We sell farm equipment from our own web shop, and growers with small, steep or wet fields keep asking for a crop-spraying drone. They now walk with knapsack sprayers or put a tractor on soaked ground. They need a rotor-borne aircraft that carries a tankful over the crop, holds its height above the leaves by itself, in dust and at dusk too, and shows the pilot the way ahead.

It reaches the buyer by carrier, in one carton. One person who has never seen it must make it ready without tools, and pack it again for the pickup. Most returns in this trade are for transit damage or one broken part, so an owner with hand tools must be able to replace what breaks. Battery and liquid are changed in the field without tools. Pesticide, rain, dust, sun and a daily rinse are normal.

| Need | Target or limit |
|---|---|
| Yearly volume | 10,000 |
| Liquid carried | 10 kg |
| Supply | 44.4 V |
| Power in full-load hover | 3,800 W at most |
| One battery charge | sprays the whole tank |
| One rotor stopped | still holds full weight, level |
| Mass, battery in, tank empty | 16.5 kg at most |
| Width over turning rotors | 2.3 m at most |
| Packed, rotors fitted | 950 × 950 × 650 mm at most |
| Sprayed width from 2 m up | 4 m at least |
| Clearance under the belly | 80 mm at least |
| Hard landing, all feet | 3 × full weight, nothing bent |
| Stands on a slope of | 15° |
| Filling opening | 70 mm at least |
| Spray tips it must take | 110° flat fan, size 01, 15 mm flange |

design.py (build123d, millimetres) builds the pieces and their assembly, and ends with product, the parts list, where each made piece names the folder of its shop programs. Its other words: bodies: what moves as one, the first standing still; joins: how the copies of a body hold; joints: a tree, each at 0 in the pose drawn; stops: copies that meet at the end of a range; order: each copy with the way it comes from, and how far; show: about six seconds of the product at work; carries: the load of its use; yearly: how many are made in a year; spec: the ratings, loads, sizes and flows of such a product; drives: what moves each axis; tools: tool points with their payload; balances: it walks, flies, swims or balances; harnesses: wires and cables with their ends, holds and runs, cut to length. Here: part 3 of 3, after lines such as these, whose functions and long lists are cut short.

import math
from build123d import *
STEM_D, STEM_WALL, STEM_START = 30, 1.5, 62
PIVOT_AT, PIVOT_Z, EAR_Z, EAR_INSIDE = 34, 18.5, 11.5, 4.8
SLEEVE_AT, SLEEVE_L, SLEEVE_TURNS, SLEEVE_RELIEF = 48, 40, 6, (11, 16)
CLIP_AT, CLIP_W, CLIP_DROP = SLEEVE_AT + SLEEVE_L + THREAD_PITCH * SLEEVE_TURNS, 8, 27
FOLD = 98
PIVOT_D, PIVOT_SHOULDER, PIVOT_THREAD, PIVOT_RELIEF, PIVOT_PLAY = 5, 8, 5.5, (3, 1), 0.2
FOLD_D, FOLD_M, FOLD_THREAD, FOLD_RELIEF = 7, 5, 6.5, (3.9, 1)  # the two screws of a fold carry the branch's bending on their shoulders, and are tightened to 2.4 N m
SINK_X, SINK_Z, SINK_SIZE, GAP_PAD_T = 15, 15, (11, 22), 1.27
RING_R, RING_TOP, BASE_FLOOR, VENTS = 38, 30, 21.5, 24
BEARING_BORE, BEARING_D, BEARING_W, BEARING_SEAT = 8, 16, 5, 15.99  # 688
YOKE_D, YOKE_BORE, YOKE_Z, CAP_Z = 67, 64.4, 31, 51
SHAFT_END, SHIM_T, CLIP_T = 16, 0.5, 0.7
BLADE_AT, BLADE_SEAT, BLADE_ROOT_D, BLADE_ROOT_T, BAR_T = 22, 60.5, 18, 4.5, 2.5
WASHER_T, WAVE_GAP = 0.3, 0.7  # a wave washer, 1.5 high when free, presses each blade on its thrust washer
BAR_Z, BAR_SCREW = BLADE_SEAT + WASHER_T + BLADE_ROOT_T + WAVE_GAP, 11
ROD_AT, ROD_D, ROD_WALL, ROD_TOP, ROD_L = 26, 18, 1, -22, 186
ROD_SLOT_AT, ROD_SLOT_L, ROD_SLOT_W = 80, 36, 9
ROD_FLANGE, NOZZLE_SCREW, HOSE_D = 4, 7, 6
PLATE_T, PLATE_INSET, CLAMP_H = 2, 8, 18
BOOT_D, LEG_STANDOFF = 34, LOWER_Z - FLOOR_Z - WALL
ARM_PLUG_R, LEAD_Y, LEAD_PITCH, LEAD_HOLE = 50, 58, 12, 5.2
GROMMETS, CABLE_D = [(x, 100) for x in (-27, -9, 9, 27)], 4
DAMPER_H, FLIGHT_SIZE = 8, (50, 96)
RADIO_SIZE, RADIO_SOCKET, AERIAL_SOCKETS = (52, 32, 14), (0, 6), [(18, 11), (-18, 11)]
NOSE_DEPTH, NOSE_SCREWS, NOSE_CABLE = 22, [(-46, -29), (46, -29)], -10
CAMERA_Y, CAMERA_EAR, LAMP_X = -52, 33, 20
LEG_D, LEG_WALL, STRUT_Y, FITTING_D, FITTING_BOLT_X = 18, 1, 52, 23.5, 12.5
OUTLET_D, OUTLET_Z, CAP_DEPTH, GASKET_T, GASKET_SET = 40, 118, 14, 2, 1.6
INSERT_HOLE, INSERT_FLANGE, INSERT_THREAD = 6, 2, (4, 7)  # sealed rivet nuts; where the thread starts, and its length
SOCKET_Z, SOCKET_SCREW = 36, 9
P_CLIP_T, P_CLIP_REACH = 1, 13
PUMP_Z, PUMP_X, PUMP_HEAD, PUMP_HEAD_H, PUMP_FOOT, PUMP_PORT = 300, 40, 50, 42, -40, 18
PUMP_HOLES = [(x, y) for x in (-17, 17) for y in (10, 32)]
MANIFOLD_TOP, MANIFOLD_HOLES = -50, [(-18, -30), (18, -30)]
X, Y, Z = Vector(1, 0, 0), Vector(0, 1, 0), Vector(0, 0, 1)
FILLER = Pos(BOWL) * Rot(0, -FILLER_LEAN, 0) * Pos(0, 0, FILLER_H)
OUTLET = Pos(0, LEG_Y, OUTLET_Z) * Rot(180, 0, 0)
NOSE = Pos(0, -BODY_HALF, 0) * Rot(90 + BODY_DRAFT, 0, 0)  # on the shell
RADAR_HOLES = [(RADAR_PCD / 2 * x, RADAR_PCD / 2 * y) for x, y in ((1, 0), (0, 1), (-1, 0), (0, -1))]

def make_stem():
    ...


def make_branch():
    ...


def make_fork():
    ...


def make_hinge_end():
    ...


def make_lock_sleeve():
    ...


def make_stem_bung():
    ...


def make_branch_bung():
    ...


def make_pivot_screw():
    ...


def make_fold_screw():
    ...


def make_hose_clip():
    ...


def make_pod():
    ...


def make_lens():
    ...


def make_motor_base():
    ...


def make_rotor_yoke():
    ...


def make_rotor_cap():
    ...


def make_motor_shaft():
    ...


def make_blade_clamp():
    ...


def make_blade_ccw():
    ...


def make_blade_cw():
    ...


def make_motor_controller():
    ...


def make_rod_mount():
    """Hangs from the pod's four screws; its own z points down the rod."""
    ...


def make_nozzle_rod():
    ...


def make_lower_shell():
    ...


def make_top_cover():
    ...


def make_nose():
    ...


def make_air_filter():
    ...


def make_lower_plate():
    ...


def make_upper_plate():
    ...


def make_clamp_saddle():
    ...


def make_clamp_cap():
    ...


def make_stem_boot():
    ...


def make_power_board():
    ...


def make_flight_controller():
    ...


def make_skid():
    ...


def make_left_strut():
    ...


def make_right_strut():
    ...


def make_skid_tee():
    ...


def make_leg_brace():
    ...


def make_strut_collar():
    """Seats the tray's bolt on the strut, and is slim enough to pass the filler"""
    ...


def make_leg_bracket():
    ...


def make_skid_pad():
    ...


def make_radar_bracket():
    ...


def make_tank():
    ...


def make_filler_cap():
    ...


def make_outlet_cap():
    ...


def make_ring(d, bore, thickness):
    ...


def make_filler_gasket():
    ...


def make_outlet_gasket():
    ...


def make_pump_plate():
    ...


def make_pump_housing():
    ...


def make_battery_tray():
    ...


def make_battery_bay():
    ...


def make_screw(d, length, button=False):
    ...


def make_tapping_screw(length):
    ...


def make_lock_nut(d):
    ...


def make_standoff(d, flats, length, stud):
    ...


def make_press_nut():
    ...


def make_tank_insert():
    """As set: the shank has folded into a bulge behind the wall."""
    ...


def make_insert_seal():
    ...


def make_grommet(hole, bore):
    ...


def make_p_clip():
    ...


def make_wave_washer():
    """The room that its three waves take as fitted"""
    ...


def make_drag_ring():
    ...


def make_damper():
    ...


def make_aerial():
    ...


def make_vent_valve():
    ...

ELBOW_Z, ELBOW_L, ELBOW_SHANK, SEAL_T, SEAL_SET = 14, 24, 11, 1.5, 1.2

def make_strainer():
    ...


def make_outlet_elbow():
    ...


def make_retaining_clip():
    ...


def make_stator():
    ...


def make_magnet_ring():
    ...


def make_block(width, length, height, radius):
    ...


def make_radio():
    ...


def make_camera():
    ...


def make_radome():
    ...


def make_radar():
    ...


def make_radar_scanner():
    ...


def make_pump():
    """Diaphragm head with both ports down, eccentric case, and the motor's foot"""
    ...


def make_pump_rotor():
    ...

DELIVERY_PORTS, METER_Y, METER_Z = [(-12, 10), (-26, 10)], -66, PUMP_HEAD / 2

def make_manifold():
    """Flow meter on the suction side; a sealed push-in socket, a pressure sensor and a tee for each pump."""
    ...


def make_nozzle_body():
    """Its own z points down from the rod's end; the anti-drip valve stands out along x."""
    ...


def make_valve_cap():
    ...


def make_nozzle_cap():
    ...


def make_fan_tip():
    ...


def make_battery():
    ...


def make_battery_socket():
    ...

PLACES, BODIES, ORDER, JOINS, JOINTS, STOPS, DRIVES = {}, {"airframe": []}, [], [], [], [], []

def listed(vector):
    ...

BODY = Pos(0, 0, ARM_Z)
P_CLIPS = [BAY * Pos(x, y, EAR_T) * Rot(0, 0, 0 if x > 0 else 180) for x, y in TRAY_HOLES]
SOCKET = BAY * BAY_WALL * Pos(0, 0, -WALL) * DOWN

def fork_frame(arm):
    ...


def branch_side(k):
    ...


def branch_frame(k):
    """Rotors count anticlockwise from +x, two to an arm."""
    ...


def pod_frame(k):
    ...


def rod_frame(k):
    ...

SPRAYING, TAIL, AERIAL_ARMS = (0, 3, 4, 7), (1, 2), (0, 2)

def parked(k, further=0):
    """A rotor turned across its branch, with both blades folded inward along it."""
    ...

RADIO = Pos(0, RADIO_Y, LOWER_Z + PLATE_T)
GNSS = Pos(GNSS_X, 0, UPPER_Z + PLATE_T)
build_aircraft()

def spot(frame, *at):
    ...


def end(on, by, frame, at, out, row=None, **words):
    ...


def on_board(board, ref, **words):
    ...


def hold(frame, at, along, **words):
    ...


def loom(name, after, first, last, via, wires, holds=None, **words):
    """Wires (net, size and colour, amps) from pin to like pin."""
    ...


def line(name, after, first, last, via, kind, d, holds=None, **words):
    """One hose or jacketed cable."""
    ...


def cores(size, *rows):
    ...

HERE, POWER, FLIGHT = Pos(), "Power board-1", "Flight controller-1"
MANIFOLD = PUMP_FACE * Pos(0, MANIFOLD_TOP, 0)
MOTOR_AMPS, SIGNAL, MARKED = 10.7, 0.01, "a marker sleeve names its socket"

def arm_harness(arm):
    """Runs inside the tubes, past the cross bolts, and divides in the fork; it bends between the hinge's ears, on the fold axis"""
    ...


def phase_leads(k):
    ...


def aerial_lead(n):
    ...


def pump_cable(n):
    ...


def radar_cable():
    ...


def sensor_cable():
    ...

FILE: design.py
def body_looms():
    own = {"keyed": MARKED}
    width, depth, height = RADIO_SIZE
    return [
        loom("Battery leads", POWER, end("Battery socket-1", "lead", SOCKET, (0, 13, 11.5), Y, X, pitch=LEAD_PITCH), on_board(POWER, "J5", out=[0, 0, -1]), [60], cores("AWG6 silicone", ("VBAT", "red", 86), ("GND", "black", 86))),
        loom("Link", POWER, on_board(POWER, "J9"), on_board(FLIGHT, "J5", after=FLIGHT), [60],
             cores("AWG28 silicone", *[("+5V", "red", 0.9)] * 2, *[("GND", "black", 0.9)] * 2, ("VSENSE", "orange", SIGNAL), ("GND", "black", SIGNAL), ("PUMP1", "yellow", SIGNAL), ("PUMP2", "grey", SIGNAL),
                   ("CANH", "white", SIGNAL), ("CANL", "blue", SIGNAL)), cover="twisted"),
        loom("Radio", "Radio-1", on_board(FLIGHT, "J6", **own), end("Radio-1", "JST GH 6", RADIO, (*RADIO_SOCKET, height), Z, X, **own), [38],
             cores("AWG28 silicone", *[("+5V", "red", 0.7)] * 2, ("RADIO_TX", "yellow", SIGNAL), ("RADIO_RX", "white", SIGNAL), *[("GND", "black", 0.7)] * 2)),
        loom("Camera", "@nose", end("Camera-1", "lead", BODY * NOSE, (0, CAMERA_Y + 10, 10), Y, X, pitch=1), end("Radio-1", "JST GH 6", RADIO, (0, -depth / 2, height / 2), -Y, X, after="Radio-1", **own),
             [60, spot(BODY * NOSE, 0, NOSE_CABLE, -1)], cores("AWG28 silicone", *[("+5V", "red", 0.3)] * 2, ("VIDEO_P", "yellow", SIGNAL), ("VIDEO_N", "white", SIGNAL), *[("GND", "black", 0.3)] * 2), cover="twisted"),
        loom("Satellite receiver", "Satellite receiver-1", end("Satellite receiver-1", "lead", GNSS, (18, 0, 3), X, Y, pitch=1), on_board(FLIGHT, "J7", **own), [65],
             cores("AWG28 silicone", ("+5V", "red", 0.1), ("GNSS_TX", "yellow", SIGNAL), ("GNSS_RX", "white", SIGNAL), ("SCL", "blue", SIGNAL), ("SDA", "grey", SIGNAL), ("GND", "black", 0.1)), cover="twisted"),
    ]


def suction_hoses():
    hoses = [line("Tank hose", "@pump unit", end("Outlet elbow-1", "fitting", OUTLET, (0, -ELBOW_L, ELBOW_Z), -Y), end("Manifold-1", "fitting", MANIFOLD, (0, METER_Y, -4), -Z), [140], "black PU hose 10x7", 10)]
    for n, side in enumerate((1, -1), 1):
        hoses.append(line(f"Suction hose {n}", "@pump unit", end("Manifold-1", "fitting", MANIFOLD, (side * 22, METER_Y - 4, METER_Z), X * side),
                          end(f"Pump-{n}", "fitting", MANIFOLD, (side * (PUMP_X + PUMP_PORT), 0, METER_Z), -Y), [94], "black PU hose 8x5", 8))
    return hoses


def nozzle_hose(k):
    """Up behind the tank, tied under the stem, past the hinge to the clip, and in a loop down into the rod."""
    side, front, branch = 1 if k in (0, 7) else -1, k > 3, branch_frame(k)
    port = end("Manifold-1", "fitting", MANIFOLD, (-side * 38, *DELIVERY_PORTS[not front]), X * -side, after="Top cover-1")
    nozzle = end(f"Nozzle body-{SPRAYING.index(k) + 1}", "fitting", rod_frame(k), (0, 0, ROD_L - 22), -Z)
    holds = {"stem": hold(fork_frame(k // 2), (-70 if front else -175, 0, -(STEM_D + HOSE_D) / 2), X, tie=f"Stem-{k // 2 + 1}"), "clip": hold(branch, (CLIP_AT + CLIP_W / 2, 0, -CLIP_DROP), X, by=f"Hose clip-{k + 1}")}
    if front:
        for name, n in (("front", 1 + side), ("rear", 2 + side)):
            holds[name] = hold(P_CLIPS[n], (P_CLIP_REACH, 0, HOSE_D / 2 + P_CLIP_T), Y * -side, by=f"P-clip-{n + 1}", after="Top cover-1")
        rise = [240, [side * 90, 151, 256], [side * 104, 149, 320], [side * 101, 118, 364], "rear", 133, "front", 228, "stem", 188]
    else:
        rise = [345, [side * 84, 158, 250], [side * 94, 156, 330], [side * 98, 116, 430], "stem", 296]
    loop = [spot(branch, 260, 0, -38), spot(branch, 355, 0, -66), spot(rod_frame(k), -LEG_D / 2, 0, ROD_SLOT_AT), spot(rod_frame(k), 0, 0, ROD_SLOT_AT + 30)]
    return line(f"Nozzle hose {k + 1}", f"Nozzle rod-{SPRAYING.index(k) + 1}", port, nozzle, [*rise, spot(branch, 10, branch_side(k) * 16, -31), "clip", 385, *loop], "black PU hose 6x4", HOSE_D, holds)


HARNESSES = [*map(arm_harness, range(4)), *map(phase_leads, range(8)), *map(aerial_lead, range(2)), *map(pump_cable, range(2)), radar_cable(), sensor_cable(), *body_looms(),
             *suction_hoses(), *map(nozzle_hose, SPRAYING)]


def copies(name, shape):
    return [place * shape for place in PLACES[name]]


if __name__ == "__main__":
    assembly = Compound(children=[
        *copies("Stem", make_stem()),  # Stem
        *copies("Branch", make_branch()),  # Branch
        *copies("Fork", make_fork()),  # Fork
        *copies("Hinge end", make_hinge_end()),  # Hinge end
        *copies("Lock sleeve", make_lock_sleeve()),  # Lock sleeve
        *copies("Pivot screw", make_pivot_screw()),  # Pivot screw
        *copies("Fold screw", make_fold_screw()),  # Fold screw
        *copies("Hose clip", make_hose_clip()),  # Hose clip
        *copies("Stem bung", make_stem_bung()),  # Stem bung
        *copies("Branch bung", make_branch_bung()),  # Branch bung
        *copies("Pod", make_pod()),  # Pod
        *copies("Red lens", make_lens()),  # Red lens
        *copies("Green lens", make_lens()),  # Green lens
        *copies("Motor base", make_motor_base()),  # Motor base
        *copies("Rotor yoke", make_rotor_yoke()),  # Rotor yoke
        *copies("Rotor cap", make_rotor_cap()),  # Rotor cap
        *copies("Motor shaft", make_motor_shaft()),  # Motor shaft
        *copies("Blade clamp", make_blade_clamp()),  # Blade clamp
        *copies("Blade CCW", make_blade_ccw()),  # Blade CCW
        *copies("Blade CW", make_blade_cw()),  # Blade CW
        *copies("Motor controller", make_motor_controller()),  # Motor controller
        *copies("Rod mount", make_rod_mount()),  # Rod mount
        *copies("Nozzle rod", make_nozzle_rod()),  # Nozzle rod
        *copies("Lower shell", make_lower_shell()),  # Lower shell
        *copies("Top cover", make_top_cover()),  # Top cover
        *copies("Nose", make_nose()),  # Nose
        *copies("Air filter", make_air_filter()),  # Air filter
        *copies("Lower plate", make_lower_plate()),  # Lower plate
        *copies("Upper plate", make_upper_plate()),  # Upper plate
        *copies("Clamp saddle", make_clamp_saddle()),  # Clamp saddle
        *copies("Clamp cap", make_clamp_cap()),  # Clamp cap
        *copies("Stem boot", make_stem_boot()),  # Stem boot
        *copies("Power board", make_power_board()),  # Power board
        *copies("Flight controller", make_flight_controller()),  # Flight controller
        *copies("Skid", make_skid()),  # Skid
        *copies("Left strut", make_left_strut()),  # Left strut
        *copies("Right strut", make_right_strut()),  # Right strut
        *copies("Skid tee", make_skid_tee()),  # Skid tee
        *copies("Leg brace", make_leg_brace()),  # Leg brace
        *copies("Strut collar", make_strut_collar()),  # Strut collar
        *copies("Leg bracket", make_leg_bracket()),  # Leg bracket
        *copies("Skid pad", make_skid_pad()),  # Skid pad
        *copies("Radar bracket", make_radar_bracket()),  # Radar bracket
        *copies("Tank", make_tank()),  # Tank
        *copies("Filler cap", make_filler_cap()),  # Filler cap
        *copies("Outlet cap", make_outlet_cap()),  # Outlet cap
        *copies("Filler gasket", make_filler_gasket()),  # Filler gasket
        *copies("Outlet gasket", make_outlet_gasket()),  # Outlet gasket
        *copies("Pump plate", make_pump_plate()),  # Pump plate
        *copies("Pump housing", make_pump_housing()),  # Pump housing
        *copies("Battery tray", make_battery_tray()),  # Battery tray
        *copies("Battery bay", make_battery_bay()),  # Battery bay
        *copies("Stator", make_stator()),  # Stator
        *copies("Magnet ring", make_magnet_ring()),  # Magnet ring
        *copies("Bearing outer ring", make_ring(BEARING_D, 10.7, BEARING_W)),  # Bearing outer ring
        *copies("Bearing inner ring", make_ring(10.6, BEARING_BORE, BEARING_W)),  # Bearing inner ring
        *copies("Shim", make_ring(10.6, BEARING_BORE + 0.1, SHIM_T)),  # Shim
        *copies("Retaining clip", make_retaining_clip()),  # Retaining clip
        *copies("Gap pad", make_block(10, 21, GAP_PAD_T, 1.5)),  # Gap pad
        *copies("Blade washer", make_ring(16, PIVOT_D + 0.2, WASHER_T)),  # Blade washer
        *copies("Wave washer", make_wave_washer()),  # Wave washer
        *copies("Drag ring", make_drag_ring()),  # Drag ring
        *copies("Aerial", make_aerial()),  # Aerial
        *copies("Radio", make_radio()),  # Radio
        *copies("Satellite receiver", make_block(36, 44, 6.5, 4)),  # Satellite receiver
        *copies("Camera", make_camera()),  # Camera
        *copies("Damper", make_damper()),  # Damper
        *copies("Radar", make_radar()),  # Radar
        *copies("Radome", make_radome()),  # Radome
        *copies("Radar scanner", make_radar_scanner()),  # Radar scanner
        *copies("Pump", make_pump()),  # Pump
        *copies("Pump rotor", make_pump_rotor()),  # Pump rotor
        *copies("Manifold", make_manifold()),  # Manifold
        *copies("Nozzle body", make_nozzle_body()),  # Nozzle body
        *copies("Valve cap", make_valve_cap()),  # Valve cap
        *copies("Nozzle cap", make_nozzle_cap()),  # Nozzle cap
        *copies("Fan tip", make_fan_tip()),  # Fan tip
        *copies("Strainer", make_strainer()),  # Strainer
        *copies("Outlet elbow", make_outlet_elbow()),  # Outlet elbow
        *copies("Sealing washer", make_ring(18, 12, SEAL_T)),  # Sealing washer
        *copies("Vent valve", make_vent_valve()),  # Vent valve
        *copies("Tank insert", make_tank_insert()),  # Tank insert
        *copies("Insert seal", make_insert_seal()),  # Insert seal
        *copies("Battery", make_battery()),  # Battery
        *copies("Battery socket", make_battery_socket()),  # Battery socket
        *copies("Blade contact", make_block(2.5, 14, 10, 0.3)),  # Blade contact
        *copies("Cable grommet", make_grommet(9, CABLE_D)),  # Cable grommet
        *copies("Lead grommet", make_grommet(26, 22)),  # Lead grommet
        *copies("P-clip", make_p_clip()),  # P-clip
        *copies("Leg standoff", make_standoff(4, 7, LEG_STANDOFF, 12)),  # Leg standoff
        *copies("Frame standoff", make_standoff(3, 5.5, 2 * CLAMP_H, 6)),  # Frame standoff
        *copies("Press nut", make_press_nut()),  # Press nut
        *copies("Lock nut M3", make_lock_nut(3)),  # Lock nut M3
        *copies("Lock nut M4", make_lock_nut(4)),  # Lock nut M4
        *copies("Tapping screw", make_tapping_screw(9.5)),  # Tapping screw
        *copies("Screw M3x6", make_screw(3, 6, button=True)),  # Screw M3x6
        *copies("Screw M3x8", make_screw(3, 8, button=True)),  # Screw M3x8
        *copies("Screw M3x10", make_screw(3, 10)),  # Screw M3x10
        *copies("Screw M3x12", make_screw(3, 12, button=True)),  # Screw M3x12
        *copies("Screw M3x30", make_screw(3, 30, button=True)),  # Screw M3x30
        *copies("Screw M3x40", make_screw(3, 40)),  # Screw M3x40
        *copies("Screw M3x45", make_screw(3, 45)),  # Screw M3x45
        *copies("Screw M4x8", make_screw(4, 8, button=True)),  # Screw M4x8
        *copies("Screw M4x12", make_screw(4, 12, button=True)),  # Screw M4x12
        *copies("Screw M4x16", make_screw(4, 16, button=True)),  # Screw M4x16
        *copies("Screw M4x20", make_screw(4, 20)),  # Screw M4x20
        *copies("Screw M4x25", make_screw(4, 25)),  # Screw M4x25
    ])


def thread(male, d, pitch, at, way, length):
    return {"male": male, "d": d, "pitch": pitch, "from": listed(Vector(at)), "to": listed(Vector(at) + way * length)}


def standoff_threads(d, pitch, length, stud):
    return [thread(True, d, pitch, (0, 0, 0), -Z, stud), thread(False, d, pitch, (0, 0, length), -Z, 9)]


def made(folder, material, finish, **words):
    return {"folder": folder, "material": material, "finish": finish, **words}


def bought(name, finish, grams, **words):
    return {"bought": name, "finish": finish, "grams": grams, **words}


def stainless(name):
    """Machine screws without a lock nut get thread-locking compound, which no join names"""
    return {"bought": name, "material": "stainless steel 304", "finish": "stainless steel"}


TUBE = "aluminium 6061-T6"
NYLON, DIE_CAST, SHEET = "PA6-GF30", "aluminium A380", "aluminium 5052-H32"
BLACK, CARBON, ORANGE = "black plastic", "black paint", "#c8502c plastic"
RADAR_UNIT = "rotating 24 GHz radar with scan motor 12 V 12 W IP67"
MOTOR_UNIT = "frameless brushless outrunner motor 6010, 24 slots, 28 poles, 130 rpm/V, 50 V 770 W"
PUMP_UNIT = "diaphragm pump with brushless motor and speed controller 48 V 25 W 3 bar"
SOCKET_UNIT = "anti-spark blade socket 60 V 150 A with AWG6 leads"
INSERT_UNIT = "closed-end blind rivet nut M4 with large flange and FKM seal ring"
NOZZLE_UNIT = "spray nozzle with anti-drip and bleed valve, quarter-turn cap and 110-01 fan tip"
CAP_THREADS = [*[thread(False, 4, 0.7, (x, 0, BLADE_SEAT), -Z, BLADE_SEAT - CAP_Z) for x in (-BLADE_AT, BLADE_AT)], *[thread(False, 3, 0.5, (0, y, BAR_Z), -Z, BAR_Z - CAP_Z) for y in (-BAR_SCREW, BAR_SCREW)]]
RUN, INNER, OUTER, FOLD_BESIDE = 1080, (1, 3, 5, 7), (0, 2, 4, 6), 84
PARK_INNER, PARK_OUTER = 20, -15  # turned on from square, so that the outer blades clear the inner ones and stay within the carton
PARKING = {name: angle for k in range(8) for name, angle in {**parked(k, RUN + (PARK_INNER if k in INNER else PARK_OUTER)), f"lock {k + 1}": 360 * SLEEVE_TURNS}.items()}

product = {
    "name": "Agricultural spraying octocopter",
    "yearly": 10000,
    "pieces": {
        "Stem": made("stem", TUBE, CARBON),
        "Branch": made("branch", TUBE, CARBON),
        "Fork": made("fork", NYLON, BLACK),
        "Hinge end": made("hinge_end", DIE_CAST, "black paint", threads=[thread(False, FOLD_M, 0.8, (0, 0, up * EAR_Z), Z * -up, EAR_Z - EAR_INSIDE) for up in (1, -1)]),
        "Lock sleeve": made("lock_sleeve", NYLON, BLACK),
        "Pivot screw": made("pivot_screw", "stainless steel 304", "stainless steel", threads=[thread(True, 4, 0.7, (0, 0, -PIVOT_SHOULDER), -Z, PIVOT_THREAD)]),
        "Fold screw": made("fold_screw", "stainless steel 304", "stainless steel", threads=[thread(True, FOLD_M, 0.8, (0, 0, EAR_Z - PIVOT_Z), -Z, FOLD_THREAD)]),
        "Hose clip": made("hose_clip", NYLON, BLACK),
        "Stem bung": made("stem_bung", "rubber EPDM", "black rubber"),
        "Branch bung": made("branch_bung", "rubber EPDM", "black rubber"),
        "Pod": made("pod", NYLON, BLACK),
        "Red lens": made("lens", "PC", "#e0202a plastic"),
        "Green lens": made("lens", "PC", "#6fd040 plastic"),
        "Motor base": made("motor_base", DIE_CAST, "#a5182c paint"),
        "Rotor yoke": made("rotor_yoke", "mild steel S235", "black paint"),
        "Rotor cap": made("rotor_cap", DIE_CAST, "black paint", threads=CAP_THREADS),
        "Motor shaft": made("motor_shaft", "stainless steel 420", "stainless steel"),
        "Blade clamp": made("blade_clamp", SHEET, "black paint"),
        "Blade CCW": made("blade_ccw", NYLON, "#34363d plastic"),
        "Blade CW": made("blade_cw", NYLON, "#34363d plastic"),
        "Motor controller": made("motor_controller", "FR4", "green plastic"),
        "Rod mount": made("rod_mount", NYLON, BLACK),
        "Nozzle rod": made("nozzle_rod", TUBE, CARBON),
        "Lower shell": made("lower_shell", "ASA", "white plastic"),
        "Top cover": made("top_cover", "ASA", "white plastic"),
        "Nose": made("nose", "ASA", BLACK),
        "Air filter": made("air_filter", "foam", "black foam"),
        "Lower plate": made("lower_plate", SHEET, CARBON),
        "Upper plate": made("upper_plate", SHEET, CARBON),
        "Clamp saddle": made("clamp_saddle", DIE_CAST, "aluminium"),
        "Clamp cap": made("clamp_cap", DIE_CAST, "aluminium"),
        "Stem boot": made("stem_boot", "rubber EPDM", "black rubber"),
        "Power board": made("power_board", "FR4", "green plastic"),
        "Flight controller": made("flight_controller", "FR4", "green plastic"),
        "Skid": made("skid", TUBE, CARBON),
        "Left strut": made("left_strut", TUBE, CARBON),
        "Right strut": made("right_strut", TUBE, CARBON),
        "Skid tee": made("skid_tee", NYLON, BLACK),
        "Leg brace": made("leg_brace", NYLON, BLACK),
        "Strut collar": made("strut_collar", NYLON, BLACK),
        "Leg bracket": made("leg_bracket", NYLON, BLACK),
        "Skid pad": made("skid_pad", "rubber EPDM", "black rubber"),
        "Radar bracket": made("radar_bracket", DIE_CAST, "black paint"),
        "Tank": made("tank", "HDPE", "#e4e0d6 plastic"),
        "Filler cap": made("filler_cap", "PP", BLACK),
        "Outlet cap": made("outlet_cap", "PP", "white plastic"),
        "Filler gasket": made("filler_gasket", "rubber FKM", "black rubber"),
        "Outlet gasket": made("outlet_gasket", "rubber FKM", "black rubber"),
        "Pump plate": made("pump_plate", SHEET, "black paint"),
        "Pump housing": made("pump_housing", "ASA", "#26282c plastic"),
        "Battery tray": made("battery_tray", SHEET, "black paint"),
        "Battery bay": made("battery_bay", "PC-ABS V0", BLACK),
        "Stator": bought(MOTOR_UNIT, "copper", 125),
        "Magnet ring": bought(MOTOR_UNIT, "nickel", 31),
        "Bearing outer ring": {"bought": "BEARING 688"},
        "Bearing inner ring": {"bought": "BEARING 688"},
        "Shim": bought("bearing shim washer 8 x 10.6 x 0.5", "stainless steel", 0.2),
        "Retaining clip": {"bought": "DIN6799 6"},
        "Gap pad": bought("self-adhesive thermal gap pad 10 x 21 x 1.27", "grey rubber", 0.7, material="silicone"),
        "Blade washer": bought("PTFE thrust washer 5.2 x 16 x 0.3", "white plastic", 0.1, material="PTFE"),

        "Wave washer": bought("light preload spring washer 5.3 x 11 x 0.2, 1.5 high when free, 25 N at 0.7", "stainless steel", 0.1, material="stainless spring steel 301"),
        "Drag ring": {"bought": "ORING 25x1.5", "material": "rubber EPDM"},
        "Aerial": bought("2.4 GHz dipole aerial with coaxial lead", BLACK, 12),
        "Radio": bought("2.4 GHz control and video radio module 5 V 4 W", "aluminium", 45),
        "Satellite receiver": bought("GNSS receiver with patch aerial and two compasses 5 V 0.5 W", BLACK, 25),
        "Camera": bought("123 degree camera module with two LED spotlights 5 V 3 W", "dark grey plastic", 40),
        "Damper": bought("rubber vibration damper 8 x 8, M3 male and female", "black rubber", 1.2, threads=[thread(True, 3, 0.5, (0, 0, 0), -Z, 4), thread(False, 3, 0.5, (0, 0, DAMPER_H), -Z, 5)]),
        "Radar": bought(RADAR_UNIT, "#55575c plastic", 190, threads=[thread(False, 3, 0.5, (x, y, 0), Z, 7) for x, y in RADAR_HOLES]),
        "Radome": bought(RADAR_UNIT, "#66686d plastic", 100),
        "Radar scanner": bought(RADAR_UNIT, "green plastic", 115),
        "Pump": bought(PUMP_UNIT, BLACK, 175, threads=[thread(False, 3, 0.5, (x, side * PUMP_HEAD / 2, z), Y * -side, 8) for side in (1, -1) for x, z in PUMP_HOLES]),
        "Pump rotor": bought(PUMP_UNIT, "aluminium", 35),
        "Manifold": bought("spray manifold with flow meter and two pressure sensors 5 V", BLACK, 130, threads=[thread(False, 3, 0.5, (x, y, 0), Z, 8) for x, y in MANIFOLD_HOLES]),
        "Nozzle body": bought(NOZZLE_UNIT, BLACK, 16, threads=[thread(False, 3, 0.5, (ROD_WALL - ROD_D / 2, 0, -NOZZLE_SCREW), X, 5.7)]),
        "Valve cap": bought(NOZZLE_UNIT, ORANGE, 7),
        "Nozzle cap": bought(NOZZLE_UNIT, ORANGE, 5),
        "Fan tip": bought(NOZZLE_UNIT, ORANGE, 2),
        "Strainer": bought("screw-on 50 mesh basket strainer M12 x 1", "stainless steel", 12, threads=[thread(False, 12, 1, (0, 0, GASKET_SET), -Z, ELBOW_SHANK + GASKET_SET)]),
        "Outlet elbow": bought("bulkhead elbow M12 x 1 for 10 mm hose", BLACK, 9, threads=[thread(True, 12, 1, (0, 0, -ELBOW_SHANK), Z, ELBOW_SHANK + 4)]),
        "Sealing washer": bought("FKM sealing washer 12 x 18 x 1.5", "black rubber", 0.4, material="rubber FKM"),
        "Vent valve": bought("push-in tank vent valve", "black rubber", 1.5, material="rubber FKM"),
        "Tank insert": bought(INSERT_UNIT, "stainless steel", 4, set=True, threads=[thread(False, 4, 0.7, (0, 0, -INSERT_THREAD[0]), -Z, INSERT_THREAD[1])]),
        "Insert seal": bought(INSERT_UNIT, "black rubber", 0.1, material="rubber FKM"),
        "Battery": bought("hard-cased 12S lithium-polymer battery 44.4 V 12 Ah with protection board and thermistor", "#2a2a2e plastic", 4000),
        "Battery socket": bought(SOCKET_UNIT, "yellow plastic", 35, threads=[thread(False, 3, 0.5, (x, 0, 0), Z, 8) for x in (-SOCKET_SCREW, SOCKET_SCREW)]),
        "Blade contact": bought(SOCKET_UNIT, "brass", 3, material="copper"),
        "Cable grommet": bought("grommet 9 x 4", "black rubber", 0.4, material="rubber EPDM"),
        "Lead grommet": bought("grommet 26 x 22", "black rubber", 1.5, material="rubber EPDM"),
        "P-clip": bought("nylon P-clip for 6 mm hose", BLACK, 0.5, material="PA6"),
        "Leg standoff": bought("aluminium hexagon standoff M4 x 20, male and female", "aluminium", 2.4, threads=standoff_threads(4, 0.7, LEG_STANDOFF, 12)),
        "Frame standoff": bought("aluminium hexagon standoff M3 x 36, male and female", "aluminium", 2.5, threads=standoff_threads(3, 0.5, 2 * CLAMP_H, 6)),
        "Press nut": {"bought": "CLINCH M3"},
        "Lock nut M3": stainless("ISO10511 M3"),
        "Lock nut M4": stainless("ISO10511 M4"),
        "Tapping screw": stainless("TAPPING 2.9x9.5"),
        "Screw M3x6": stainless("ISO7380 M3x6"),
        "Screw M3x8": stainless("ISO7380 M3x8"),
        "Screw M3x10": stainless("ISO4762 M3x10"),
        "Screw M3x12": stainless("ISO7380 M3x12"),
        "Screw M3x30": stainless("ISO7380 M3x30"),
        "Screw M3x40": stainless("ISO4762 M3x40"),
        "Screw M3x45": stainless("ISO4762 M3x45"),
        "Screw M4x8": stainless("ISO7380 M4x8"),
        "Screw M4x12": stainless("ISO7380 M4x12"),
        "Screw M4x16": stainless("ISO7380 M4x16"),
        "Screw M4x20": stainless("ISO4762 M4x20"),
        "Screw M4x25": stainless("ISO4762 M4x25"),
    },
    "bodies": BODIES,
    "joins": JOINS,
    "joints": JOINTS,
    "stops": STOPS,
    "drives": DRIVES,
    "order": ORDER,
    "harnesses": HARNESSES,
    "balances": True,
    "tools": [{"on": "Tank-1", "at": [0, 0, 270], "payload_kg": 10}],
    "carries": [{"on": ["Tank-1"], "newtons": 100}],
    "show": [
        {"light": True, "seconds": 0.8},
        {"move": {**{f"rotor {k + 1}": RUN for k in range(8)}, "radar scan": RUN / 3, "front pump": RUN, "rear pump": RUN}, "seconds": 2.2, "steady": True},
        {"move": PARKING, "seconds": 0.7},
        {"move": {f"fold {k + 1}": FOLD for k in INNER}, "seconds": 0.8},
        {"move": {f"fold {k + 1}": FOLD_BESIDE for k in OUTER}, "seconds": 0.8},
    ],
    "spec": {"grams": 13800, "volts": 44.4, "watts": 3800,  # 9.8 kg empty and a 4 kg battery
             "flows": [{"of": "water", "bar": 0.03, "in": spot(FILLER, 0, 0, -15), "out": spot(OUTLET, 0, 2 - ELBOW_L, ELBOW_Z), "bore": 1}],  # through the strainer to the elbow; the hoses go on from there
             "loads": [{"on": "Motor base-2", "newtons": 50, "way": [0, 0, 1], "at": spot(pod_frame(1), 0, 0, RING_TOP)}]},  # a rotor's peak thrust
}
